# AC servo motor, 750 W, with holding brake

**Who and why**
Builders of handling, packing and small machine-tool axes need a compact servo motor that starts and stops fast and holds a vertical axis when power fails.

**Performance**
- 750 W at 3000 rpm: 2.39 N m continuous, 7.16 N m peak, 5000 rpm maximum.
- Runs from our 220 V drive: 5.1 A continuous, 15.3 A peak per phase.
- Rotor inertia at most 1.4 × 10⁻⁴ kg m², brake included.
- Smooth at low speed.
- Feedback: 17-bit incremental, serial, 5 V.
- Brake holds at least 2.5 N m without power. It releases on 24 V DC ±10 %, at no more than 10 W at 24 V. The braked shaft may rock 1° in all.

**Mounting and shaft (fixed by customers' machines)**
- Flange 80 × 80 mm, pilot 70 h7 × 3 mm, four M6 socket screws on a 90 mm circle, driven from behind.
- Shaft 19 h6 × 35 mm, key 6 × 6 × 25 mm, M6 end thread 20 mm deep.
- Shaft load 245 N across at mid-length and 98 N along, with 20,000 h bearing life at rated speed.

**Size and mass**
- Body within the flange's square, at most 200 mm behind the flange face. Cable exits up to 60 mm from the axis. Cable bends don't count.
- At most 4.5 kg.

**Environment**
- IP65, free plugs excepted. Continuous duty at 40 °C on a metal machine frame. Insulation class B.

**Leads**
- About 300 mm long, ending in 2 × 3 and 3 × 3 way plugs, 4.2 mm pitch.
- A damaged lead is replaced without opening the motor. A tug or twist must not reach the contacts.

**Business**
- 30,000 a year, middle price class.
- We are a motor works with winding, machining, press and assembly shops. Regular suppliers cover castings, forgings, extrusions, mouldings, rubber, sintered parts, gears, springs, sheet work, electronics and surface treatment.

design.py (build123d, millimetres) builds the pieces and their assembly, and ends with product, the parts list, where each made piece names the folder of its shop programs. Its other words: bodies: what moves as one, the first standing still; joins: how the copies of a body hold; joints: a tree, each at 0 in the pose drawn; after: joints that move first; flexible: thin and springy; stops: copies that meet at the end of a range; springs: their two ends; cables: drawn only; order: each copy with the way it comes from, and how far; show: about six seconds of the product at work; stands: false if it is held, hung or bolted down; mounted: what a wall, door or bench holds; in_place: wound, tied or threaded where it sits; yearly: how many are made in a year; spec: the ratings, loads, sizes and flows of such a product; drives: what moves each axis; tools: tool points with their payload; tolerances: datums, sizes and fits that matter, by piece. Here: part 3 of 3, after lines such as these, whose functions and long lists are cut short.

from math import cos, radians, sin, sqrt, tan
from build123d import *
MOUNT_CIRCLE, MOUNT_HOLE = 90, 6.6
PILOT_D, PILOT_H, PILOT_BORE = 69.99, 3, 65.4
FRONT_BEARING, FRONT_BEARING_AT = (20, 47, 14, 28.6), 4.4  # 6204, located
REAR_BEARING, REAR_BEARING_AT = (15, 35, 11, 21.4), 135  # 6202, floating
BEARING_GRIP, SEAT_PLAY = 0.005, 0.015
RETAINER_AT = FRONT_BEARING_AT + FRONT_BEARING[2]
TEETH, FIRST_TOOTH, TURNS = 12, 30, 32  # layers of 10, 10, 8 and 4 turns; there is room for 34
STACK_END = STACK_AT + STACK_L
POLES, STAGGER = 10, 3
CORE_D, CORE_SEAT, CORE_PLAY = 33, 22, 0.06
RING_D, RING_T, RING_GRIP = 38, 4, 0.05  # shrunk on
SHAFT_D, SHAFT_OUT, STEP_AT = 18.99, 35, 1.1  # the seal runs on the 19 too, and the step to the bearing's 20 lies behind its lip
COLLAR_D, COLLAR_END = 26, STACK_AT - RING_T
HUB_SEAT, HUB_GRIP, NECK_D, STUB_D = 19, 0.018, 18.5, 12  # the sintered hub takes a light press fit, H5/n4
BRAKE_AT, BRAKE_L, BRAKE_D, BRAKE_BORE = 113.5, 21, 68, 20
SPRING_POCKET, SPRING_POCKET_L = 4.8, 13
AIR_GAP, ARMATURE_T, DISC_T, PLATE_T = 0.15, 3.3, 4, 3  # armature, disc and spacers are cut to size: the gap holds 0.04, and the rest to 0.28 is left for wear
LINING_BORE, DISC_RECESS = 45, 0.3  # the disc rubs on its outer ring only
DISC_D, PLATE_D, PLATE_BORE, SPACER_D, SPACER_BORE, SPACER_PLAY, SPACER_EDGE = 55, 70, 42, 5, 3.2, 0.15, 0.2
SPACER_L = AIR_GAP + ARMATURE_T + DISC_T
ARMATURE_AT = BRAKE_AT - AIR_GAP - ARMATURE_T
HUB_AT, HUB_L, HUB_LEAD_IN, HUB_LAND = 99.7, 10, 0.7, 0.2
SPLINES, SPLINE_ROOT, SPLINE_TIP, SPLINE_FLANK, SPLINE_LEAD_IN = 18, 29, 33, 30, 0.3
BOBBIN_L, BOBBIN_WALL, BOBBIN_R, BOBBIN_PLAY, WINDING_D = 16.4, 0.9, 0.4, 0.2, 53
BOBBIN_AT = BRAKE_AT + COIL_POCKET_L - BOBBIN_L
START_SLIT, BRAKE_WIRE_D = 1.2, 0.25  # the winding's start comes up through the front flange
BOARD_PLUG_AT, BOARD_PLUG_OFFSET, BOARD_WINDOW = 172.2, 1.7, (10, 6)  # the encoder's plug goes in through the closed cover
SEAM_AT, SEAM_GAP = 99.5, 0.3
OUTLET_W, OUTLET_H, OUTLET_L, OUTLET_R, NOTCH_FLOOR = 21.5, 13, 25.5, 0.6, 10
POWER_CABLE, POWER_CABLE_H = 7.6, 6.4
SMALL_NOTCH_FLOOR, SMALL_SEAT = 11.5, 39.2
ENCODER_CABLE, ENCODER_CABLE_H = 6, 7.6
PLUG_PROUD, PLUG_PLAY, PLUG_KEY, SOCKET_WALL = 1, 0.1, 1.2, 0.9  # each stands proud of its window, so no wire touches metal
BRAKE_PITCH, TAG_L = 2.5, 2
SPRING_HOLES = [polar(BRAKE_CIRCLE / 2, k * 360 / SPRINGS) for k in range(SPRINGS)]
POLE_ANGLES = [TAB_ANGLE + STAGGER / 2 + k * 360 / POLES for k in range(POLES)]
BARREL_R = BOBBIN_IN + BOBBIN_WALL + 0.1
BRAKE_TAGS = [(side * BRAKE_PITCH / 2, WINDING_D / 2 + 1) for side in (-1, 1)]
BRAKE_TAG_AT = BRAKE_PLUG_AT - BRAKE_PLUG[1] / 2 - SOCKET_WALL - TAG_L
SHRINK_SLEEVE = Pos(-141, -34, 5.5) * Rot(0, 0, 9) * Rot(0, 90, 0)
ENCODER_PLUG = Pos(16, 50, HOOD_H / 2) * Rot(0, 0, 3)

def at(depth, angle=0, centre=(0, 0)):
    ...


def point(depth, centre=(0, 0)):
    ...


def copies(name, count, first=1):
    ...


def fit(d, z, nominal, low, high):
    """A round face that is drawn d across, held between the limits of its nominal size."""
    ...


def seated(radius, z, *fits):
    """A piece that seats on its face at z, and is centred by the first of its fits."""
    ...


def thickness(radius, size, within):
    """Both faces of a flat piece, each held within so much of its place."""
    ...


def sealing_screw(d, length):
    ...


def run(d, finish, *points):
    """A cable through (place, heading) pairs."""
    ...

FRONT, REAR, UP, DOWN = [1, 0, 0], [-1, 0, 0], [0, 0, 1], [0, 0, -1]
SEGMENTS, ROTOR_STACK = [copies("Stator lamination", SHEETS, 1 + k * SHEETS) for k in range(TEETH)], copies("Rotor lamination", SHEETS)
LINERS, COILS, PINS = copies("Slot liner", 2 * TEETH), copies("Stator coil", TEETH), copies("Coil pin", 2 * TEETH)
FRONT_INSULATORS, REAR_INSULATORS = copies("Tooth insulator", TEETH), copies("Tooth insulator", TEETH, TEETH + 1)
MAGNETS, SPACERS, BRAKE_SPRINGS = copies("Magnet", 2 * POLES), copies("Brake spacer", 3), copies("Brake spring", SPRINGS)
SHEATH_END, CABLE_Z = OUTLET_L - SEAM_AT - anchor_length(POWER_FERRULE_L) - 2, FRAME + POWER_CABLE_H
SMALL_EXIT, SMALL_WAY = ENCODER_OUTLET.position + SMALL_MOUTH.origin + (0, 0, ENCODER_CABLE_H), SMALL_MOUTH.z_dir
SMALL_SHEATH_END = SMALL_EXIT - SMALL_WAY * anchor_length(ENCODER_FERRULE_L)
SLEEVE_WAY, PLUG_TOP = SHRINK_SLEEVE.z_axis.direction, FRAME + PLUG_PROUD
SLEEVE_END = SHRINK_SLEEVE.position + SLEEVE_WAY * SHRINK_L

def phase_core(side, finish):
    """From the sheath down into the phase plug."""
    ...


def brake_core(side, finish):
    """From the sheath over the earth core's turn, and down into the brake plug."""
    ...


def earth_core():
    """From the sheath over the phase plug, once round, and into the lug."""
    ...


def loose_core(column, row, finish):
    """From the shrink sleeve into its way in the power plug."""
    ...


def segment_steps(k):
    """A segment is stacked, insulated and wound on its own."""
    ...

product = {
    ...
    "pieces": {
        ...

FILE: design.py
        # the socket and foot screws are bought with a locking patch to DIN 267-27, which their names leave out
        "Body screw": {"bought": "ISO4762 M4x16", "finish": "blackened steel"},
        "Cover screw": {"bought": "ISO4762 M3x40", "finish": "blackened steel"},
        "Retainer screw": sealing_screw(3, 20),
        "Plate screw": {"bought": "ISO10642 M3x16"},
        "Brake screw": {"bought": "ISO4762 M3x20"},
        "Wing screw": {"bought": "ISO4762 M3x6"},
        "Foot screw": {"bought": "ISO7045 M2.5x5"},
        "Centre screw": {"bought": "ISO4762 M3x10"},
        "Earth screw": {"bought": "ISO7045 M3x5"},
        "Outlet screw": sealing_screw(2.5, 14),
        "Encoder outlet screw": sealing_screw(2.5, 16),
    },
    "tolerances": {
        "Shaft": seated(
            (FRONT_BEARING[0] + COLLAR_D) / 4, RETAINER_AT,
            fit(FRONT_BEARING[0] + BEARING_GRIP, FRONT_BEARING_AT + FRONT_BEARING[2] / 2, FRONT_BEARING[0], 0.002, 0.011),  # k5
            fit(SHAFT_D, -SHAFT_OUT / 2, round(SHAFT_D), -0.013, 0),  # h6
            fit(CORE_SEAT + RING_GRIP, STACK_END, CORE_SEAT, 0.044, 0.056),  # the aluminium rings stay tight when hot
            fit(HUB_SEAT + HUB_GRIP, HUB_AT + HUB_L / 2, HUB_SEAT, 0.015, 0.021),  # n4
            fit(REAR_BEARING[0] + BEARING_GRIP, REAR_BEARING_AT + REAR_BEARING[2] / 2, REAR_BEARING[0], 0.001, 0.009)),  # k5
        "Front shield": {"features": [fit(PILOT_D, -PILOT_H / 2, round(PILOT_D), -0.03, 0)]},  # h7
        "Balance ring": seated((CORE_SEAT + RING_D) / 4, 0, fit(CORE_SEAT, RING_T / 2, CORE_SEAT, -0.01, 0.01)),
        "Brake hub": seated((HUB_SEAT + SPLINE_ROOT) / 4, 0, fit(HUB_SEAT, HUB_L / 2, HUB_SEAT, 0, 0.009)),  # H5
        # these three set the brake's air gap
        "Brake spacer": thickness((SPACER_D + SPACER_BORE) / 4, SPACER_L, 0.02),
        "Brake armature": thickness((DISC_D + LINING_BORE) / 4, ARMATURE_T, 0.01),
        "Friction disc": thickness((DISC_D + LINING_BORE) / 4, DISC_T, 0.02),
    },
    "bodies": {
        "frame": ["Housing-1"],
        # the friction disc turns with the rotor, and also floats along its hub when the brake is open
        "rotor": ["Shaft-1", "Shaft key-1", *ROTOR_STACK, *MAGNETS, "Magnet band-1", *copies("Balance ring", 2), "Front bearing inner ring-1", "Rear bearing inner ring-1",
                  "Circlip-1", "Hub key-1", "Brake hub-1", "Friction disc-1", "Encoder hub-1", "Centre screw-1"],
        "armature": ["Brake armature-1"],
    },
    "joins": [
        # the laminations bond by their baking varnish
        *[[a, b, "glue"] for stack in (*SEGMENTS, ROTOR_STACK) for a, b in zip(stack, stack[1:])],
        *[[segment[0], "Housing-1", "glue"] for segment in SEGMENTS],
        ["Stator dowel-1", "Housing-1", "press"],
        # the resin makes one piece of the stator
        *[[segment[end], "Stator resin-1", "glue"] for segment in SEGMENTS for end in (0, -1)],
        *[[potted, "Stator resin-1", "glue"] for potted in (*LINERS, *FRONT_INSULATORS, *REAR_INSULATORS, *COILS, "Ring board-1")],
        *[[a, b, "tie"] for row in (FRONT_INSULATORS, REAR_INSULATORS) for a, b in zip(COILS, row)],
        *[[p, REAR_INSULATORS[k // 2], "press"] for k, p in enumerate(PINS)],
        *[[p, COILS[k // 2], "solder"] for k, p in enumerate(PINS)],
        *[[p, "Ring board-1", "solder"] for p in (*PINS, "Phase socket-1")],
        # epoxy holds each magnet on the laminations under it and against its ring; only the ring is named
        *[[m, f"Balance ring-{1 + k // POLES}", "glue"] for k, m in enumerate(MAGNETS)],
        *[["Magnet band-1", m, "tie"] for m in MAGNETS],
        [ROTOR_STACK[0], "Shaft-1", "glue"],  # the whole core is bonded on, and its tabs carry the torque
        *[[piece, "Shaft-1", "press"] for piece in ("Balance ring-1", "Balance ring-2", "Brake hub-1", "Front bearing inner ring-1", "Rear bearing inner ring-1", "Shaft key-1", "Hub key-1")],
        ["Circlip-1", "Shaft-1", "snap"],
        ["Oil seal-1", "Front shield-1", "press"],
        ["Brake winding-1", "Brake bobbin-1", "tie"],
        *[[potted, "Brake body-1", "glue"] for potted in ("Brake bobbin-1", "Brake socket-1")],
        # the plugs are held by their contacts and friction locks
        ["Board plug-1", "Encoder body-1", "press"],
        ["Phase plug-1", "Phase socket-1", "press"],
        ["Brake plug-1", "Brake socket-1", "press"],
        ["Brake lead cover-1", "Power outlet-1", "glue"],  # a sealant that doesn't set hard closes the tongue against water; the screws hold both
        ["Warning label-1", "Encoder cover-1", "glue"],
        ["Rating label-1", "Housing-1", "glue"],
    ],
    "joints": [
        {"name": "brake", "type": "slide", "on": "frame", "moves": "armature", "at": point(ARMATURE_AT), "axis": REAR, "range": [0, AIR_GAP]},
        {"name": "shaft", "type": "hinge", "on": "frame", "moves": "rotor", "at": point(0), "axis": FRONT, "after": {"brake": AIR_GAP}},
    ],
    "stops": [{"joint": "brake", "at": 0, "between": ["Brake armature-1", "Friction disc-1"]}, {"joint": "brake", "at": AIR_GAP, "between": ["Brake armature-1", "Brake body-1"]}],
    "springs": [{"copy": s, "from": ["frame", point(BRAKE_AT + SPRING_POCKET_L, c)], "to": ["armature", point(BRAKE_AT - AIR_GAP, c)]} for s, c in zip(BRAKE_SPRINGS, SPRING_HOLES)],
    # the brake's own coil draws the armature back; it is part of the shaft's drive, and no axis
    "drives": [{"joint": "shaft", "by": ["Stator coil-1", "Magnet-1"], "rated": 2.39, "peak": 7.16, "speed": 30000, "brake": True}],  # direct drive: 3000 rpm rated, 5000 at most
    "tools": [{"on": "Shaft-1", "at": point(-SHAFT_OUT / 2), "payload_kg": 25}],
    # Supply rails. All come from the servo drive in the cabinet, which also takes the stop button: it halts the shaft, then drops the brake's relay.
    # The fuses, the overload trip (peak current for seconds only) and the brake coil's surge suppressor are there too; nothing here hangs on the mains.
    #   motor:   3 x 220 V from the drive's inverter, 5.1 A rated and 15.3 A peak; power plug 1 U red, 2 V white, 4 W black, 0.75 mm2, by the phase plug to the ring board
    #   earth:   power plug 5, green, to the lug on the housing
    #   brake:   24 V 0.34 A through the drive's brake relay; power plug 3 yellow and 6 blue, by the brake plug to the brake winding
    #   encoder: 5 V 0.1 A from the drive's feedback port; encoder plug 7 5 V, 8 0 V, 1 and 4 serial data, 9 shield, to the encoder's socket
    "cables": [
        run(POWER_CABLE, "black rubber", ((SHEATH_END, 0, CABLE_Z), FRONT), ((OUTLET_L - SEAM_AT, 0, CABLE_Z), FRONT), ((-66, -20, 91), (0.1, -1, 0.25)),
            ((-78, -42, 96), (-1, -0.4, 0.1)), ((-113, -37, 98), (-1, 0.2, 0)), ((-148, -36, 93), (-1, 0, -0.4)), ((-185, -32, 64), (-0.7, 0.1, -1)),
            ((-193, -31, 28), (0.1, 0, -1)), ((-164, -35, 5), (1, 0, -0.1)), (SHRINK_SLEEVE.position, SLEEVE_WAY), (SLEEVE_END, SLEEVE_WAY)),
        loose_core(-1, 1, "red plastic"), loose_core(0, 1, "white plastic"), loose_core(1, 1, "yellow plastic"),
        loose_core(-1, -1, "black plastic"), loose_core(0, -1, "green plastic"), loose_core(1, -1, "blue plastic"),
        run(ENCODER_CABLE, "black rubber", (SMALL_SHEATH_END, SMALL_WAY), (SMALL_EXIT, SMALL_WAY), ((-157, 26, 86), (-0.1, 1, -0.2)), ((-171, 44, 71), (-0.8, 0.5, -1)),
            ((-183, 50, 38), DOWN), ((-145, 50, 3), FRONT), ((-40, 48, 3), FRONT), (ENCODER_PLUG.position, ENCODER_PLUG.x_axis.direction)),
        phase_core(-1, "red plastic"), phase_core(0, "white plastic"), phase_core(1, "black plastic"),
        brake_core(-1, "yellow plastic"), brake_core(1, "blue plastic"), earth_core(),
        # the brake winding's start comes up through the bobbin's slit and runs over the tape to one tag, its finish to the other; both are potted
        run(BRAKE_WIRE_D, "copper", (point(BOBBIN_AT + BOBBIN_WALL / 2, (0, BARREL_R + 0.3)), UP), (point(BOBBIN_AT + BOBBIN_WALL / 2, (0, WINDING_D / 2 - 0.5)), UP),
            (point(BRAKE_TAG_AT, BRAKE_TAGS[0]), REAR)),
        run(BRAKE_WIRE_D, "copper", (point(BRAKE_TAG_AT - 2, (BRAKE_PITCH / 2, WINDING_D / 2)), (-1, 0, 1)), (point(BRAKE_TAG_AT, BRAKE_TAGS[1]), REAR)),
        # the encoder's cores are drawn as one bundle
        run(1.9, "grey plastic", (SMALL_SHEATH_END, -SMALL_WAY), (point(BOARD_PLUG_AT, (BOARD_PLUG_OFFSET, SMALL_SEAT + PLUG_PROUD)), DOWN)),
    ],
    "order": [
        *[{"group": f"segment {k + 1}", "steps": segment_steps(k)} for k in range(TEETH)],
        {"group": "board", "steps": [
            {"put": ["Ring board-1"]},
            {"put": ["Phase socket-1"], "from": REAR, "travel": 4}]},
        {"group": "stator", "steps": [
            {"put": ["@segment 1"]},
            *[{"put": [f"@segment {k + 1}"], "from": REAR, "travel": 76} for k in range(1, TEETH)],
            {"put": ["@board"], "from": REAR, "travel": 5},
            {"put": ["Stator resin-1"], "in_place": "poured"}]},
        {"group": "housed stator", "steps": [
            {"put": ["Housing-1"]},
            {"put": ["Stator dowel-1"], "from": UP, "travel": 6},
            {"put": ["@stator"], "from": FRONT, "travel": 93}]},

        {"group": "front end", "steps": [
            {"put": ["Front shield-1"]},
            {"put": ["Housing O-ring-1"], "from": REAR, "travel": 8}]},
        {"group": "rotor", "steps": [
            {"put": ["Shaft-1"]},
            {"put": ["Balance ring-1"], "from": REAR, "travel": 140},
            *[{"put": [sheet], "from": REAR, "travel": 136} for sheet in ROTOR_STACK],
            {"put": ["Balance ring-2"], "from": REAR, "travel": 80},
            *[{"put": [m], "from": list(at(0, a).x_axis.direction), "travel": 8} for m, a in zip(MAGNETS, POLE_ANGLES + [a - STAGGER for a in POLE_ANGLES])],
            {"put": ["Magnet band-1"], "in_place": "wound"},
            {"put": ["Hub key-1"], "from": UP, "travel": 15},
            {"put": ["Brake hub-1"], "from": REAR, "travel": 66},
            {"put": ["Front bearing inner ring-1", "Front bearing outer ring-1"], "from": FRONT, "travel": 56},
            {"put": ["Circlip-1"], "from": FRONT, "travel": 42},
            {"put": ["@front end"], "from": FRONT, "travel": 56},
            {"put": ["Bearing retainer-1"], "from": REAR, "travel": 146},
            {"put": copies("Retainer screw", 3), "from": FRONT, "travel": 26}]},
        # the motor is built up on its rotor, which stands on the shaft's tip in the nest: the shaft alone takes the force that presses the rear bearing on
        {"put": ["@rotor"]},
        {"put": ["@housed stator"], "from": REAR, "travel": 155},
        {"put": copies("Body screw", 4), "from": FRONT, "travel": 22},
        {"group": "brake coil", "steps": [
            {"put": ["Brake bobbin-1"]},
            {"put": ["Brake winding-1"], "in_place": "wound"},
            {"put": ["Brake socket-1"], "from": UP, "travel": 5}]},
        # the disc is centred and clocked on a splined mandrel while the plate's screws close the brake on it
        {"group": "brake", "steps": [
            {"put": ["Brake body-1"]},
            {"put": ["@brake coil"], "from": FRONT, "travel": 18},
            {"put": BRAKE_SPRINGS, "from": FRONT, "travel": 15},
            {"put": SPACERS, "from": FRONT, "travel": 5},
            {"put": ["Brake armature-1"], "from": FRONT, "travel": 10},
            {"put": ["Friction disc-1"], "from": FRONT, "travel": 7},
            {"put": ["Counter plate-1"], "from": FRONT, "travel": 5},
            {"put": copies("Plate screw", 3), "from": FRONT, "travel": 18}]},
        # shield, bearing and brake are one unit, made on the bench; it is pressed on by the bearing's inner ring, with the shaft's keyway on top
        {"group": "rear end", "steps": [
            {"put": ["Rear shield-1"]},
            {"put": ["Housing O-ring-2"], "from": FRONT, "travel": 11},
            {"put": ["Cover O-ring-1"], "from": REAR, "travel": 6},
            {"put": ["Wave washer-1"], "from": FRONT, "travel": 17},
            {"put": ["Shim-1"], "from": FRONT, "travel": 15},
            {"put": ["Rear bearing inner ring-1", "Rear bearing outer ring-1"], "from": FRONT, "travel": 15},
            {"put": ["@brake"], "from": FRONT, "travel": 5},
            {"put": copies("Brake screw", 3), "from": REAR, "travel": 26}]},
        {"put": ["@rear end"], "from": REAR, "travel": 63},
        {"put": copies("Body screw", 4, 5), "from": REAR, "travel": 18},
        {"group": "encoder", "steps": [
            {"put": ["Encoder body-1", "Encoder hub-1"]},
            {"put": ["Encoder mount-1"], "from": FRONT, "travel": 4},
            {"put": copies("Foot screw", 2), "from": FRONT, "travel": 7}]},
        {"put": ["@encoder"], "from": REAR, "travel": 14},
        {"put": ["Centre screw-1"], "from": REAR, "travel": 18},
        {"put": copies("Wing screw", 2), "from": REAR, "travel": 27},
        {"put": ["Encoder cover-1"], "from": REAR, "travel": 27},
        {"put": copies("Cover screw", 4), "from": REAR, "travel": 43},
        # each lead comes ready: its seal was threaded on before ferrule, plugs and lug were crimped
        {"put": ["Board plug-1", "Encoder seal-1", "Encoder ferrule-1"], "from": UP, "travel": 13},
        {"put": ["Encoder outlet-1"], "from": UP, "travel": 13},
        {"put": copies("Encoder outlet screw", 2), "from": UP, "travel": 20},
        {"put": ["Star washer-1"], "from": UP, "travel": 5},
        {"put": ["Phase plug-1", "Brake plug-1", "Earth lug-1", "Power seal-1", "Power ferrule-1"], "from": UP, "travel": 16},
        {"put": ["Star washer-2"], "from": UP, "travel": 5},
        {"put": ["Earth screw-1"], "from": UP, "travel": 8},
        {"put": ["Brake lead cover-1"], "from": UP, "travel": 13},
        {"put": ["Power outlet-1"], "from": UP, "travel": 14},
        {"put": copies("Outlet screw", 4), "from": UP, "travel": 18},
        {"put": ["Shrink sleeve-1", "Power plug-1", "Encoder plug-1"], "from": FRONT, "travel": 10},  # they come on their leads
        {"put": ["Oil seal-1"], "from": FRONT, "travel": 38},  # over a thin sleeve that keeps its lip off the keyway
        {"put": ["Shaft key-1"], "from": UP, "travel": 8},
        {"put": ["Warning label-1"], "from": REAR, "travel": 5},
        {"put": ["Rating label-1"], "from": [0, 1, 0], "travel": 5},
    ],
    "show": [
        {"move": {"brake": AIR_GAP}, "seconds": 0.3},
        {"move": {"shaft": 1080}, "seconds": 2.4},
        {"move": {"shaft": 990}, "seconds": 0.5},
        {"move": {"shaft": 900}, "seconds": 0.5},
        {"move": {"shaft": 0}, "seconds": 2},
        {"move": {"brake": 0}, "seconds": 0.3},
    ],
    "stands": False,
    "mounted": ["Front shield-1"],
    # IP65 holds for the body and the shaft seal, not for the two plugs; the volts are the drive's
    "spec": {"grams": 3800, "volts": 220, "watts": 750, "ip": 65, "mates": [["Front shield-1", f"PCD {MOUNT_CIRCLE}"]],
             "loads": [{"on": "Shaft-1", "newtons": 245, "way": DOWN, "at": point(-SHAFT_OUT / 2)}, {"on": "Shaft-1", "newtons": 98, "way": REAR, "at": point(-SHAFT_OUT)},
                       {"joint": "shaft", "newton_metres": 7.16}]},
}
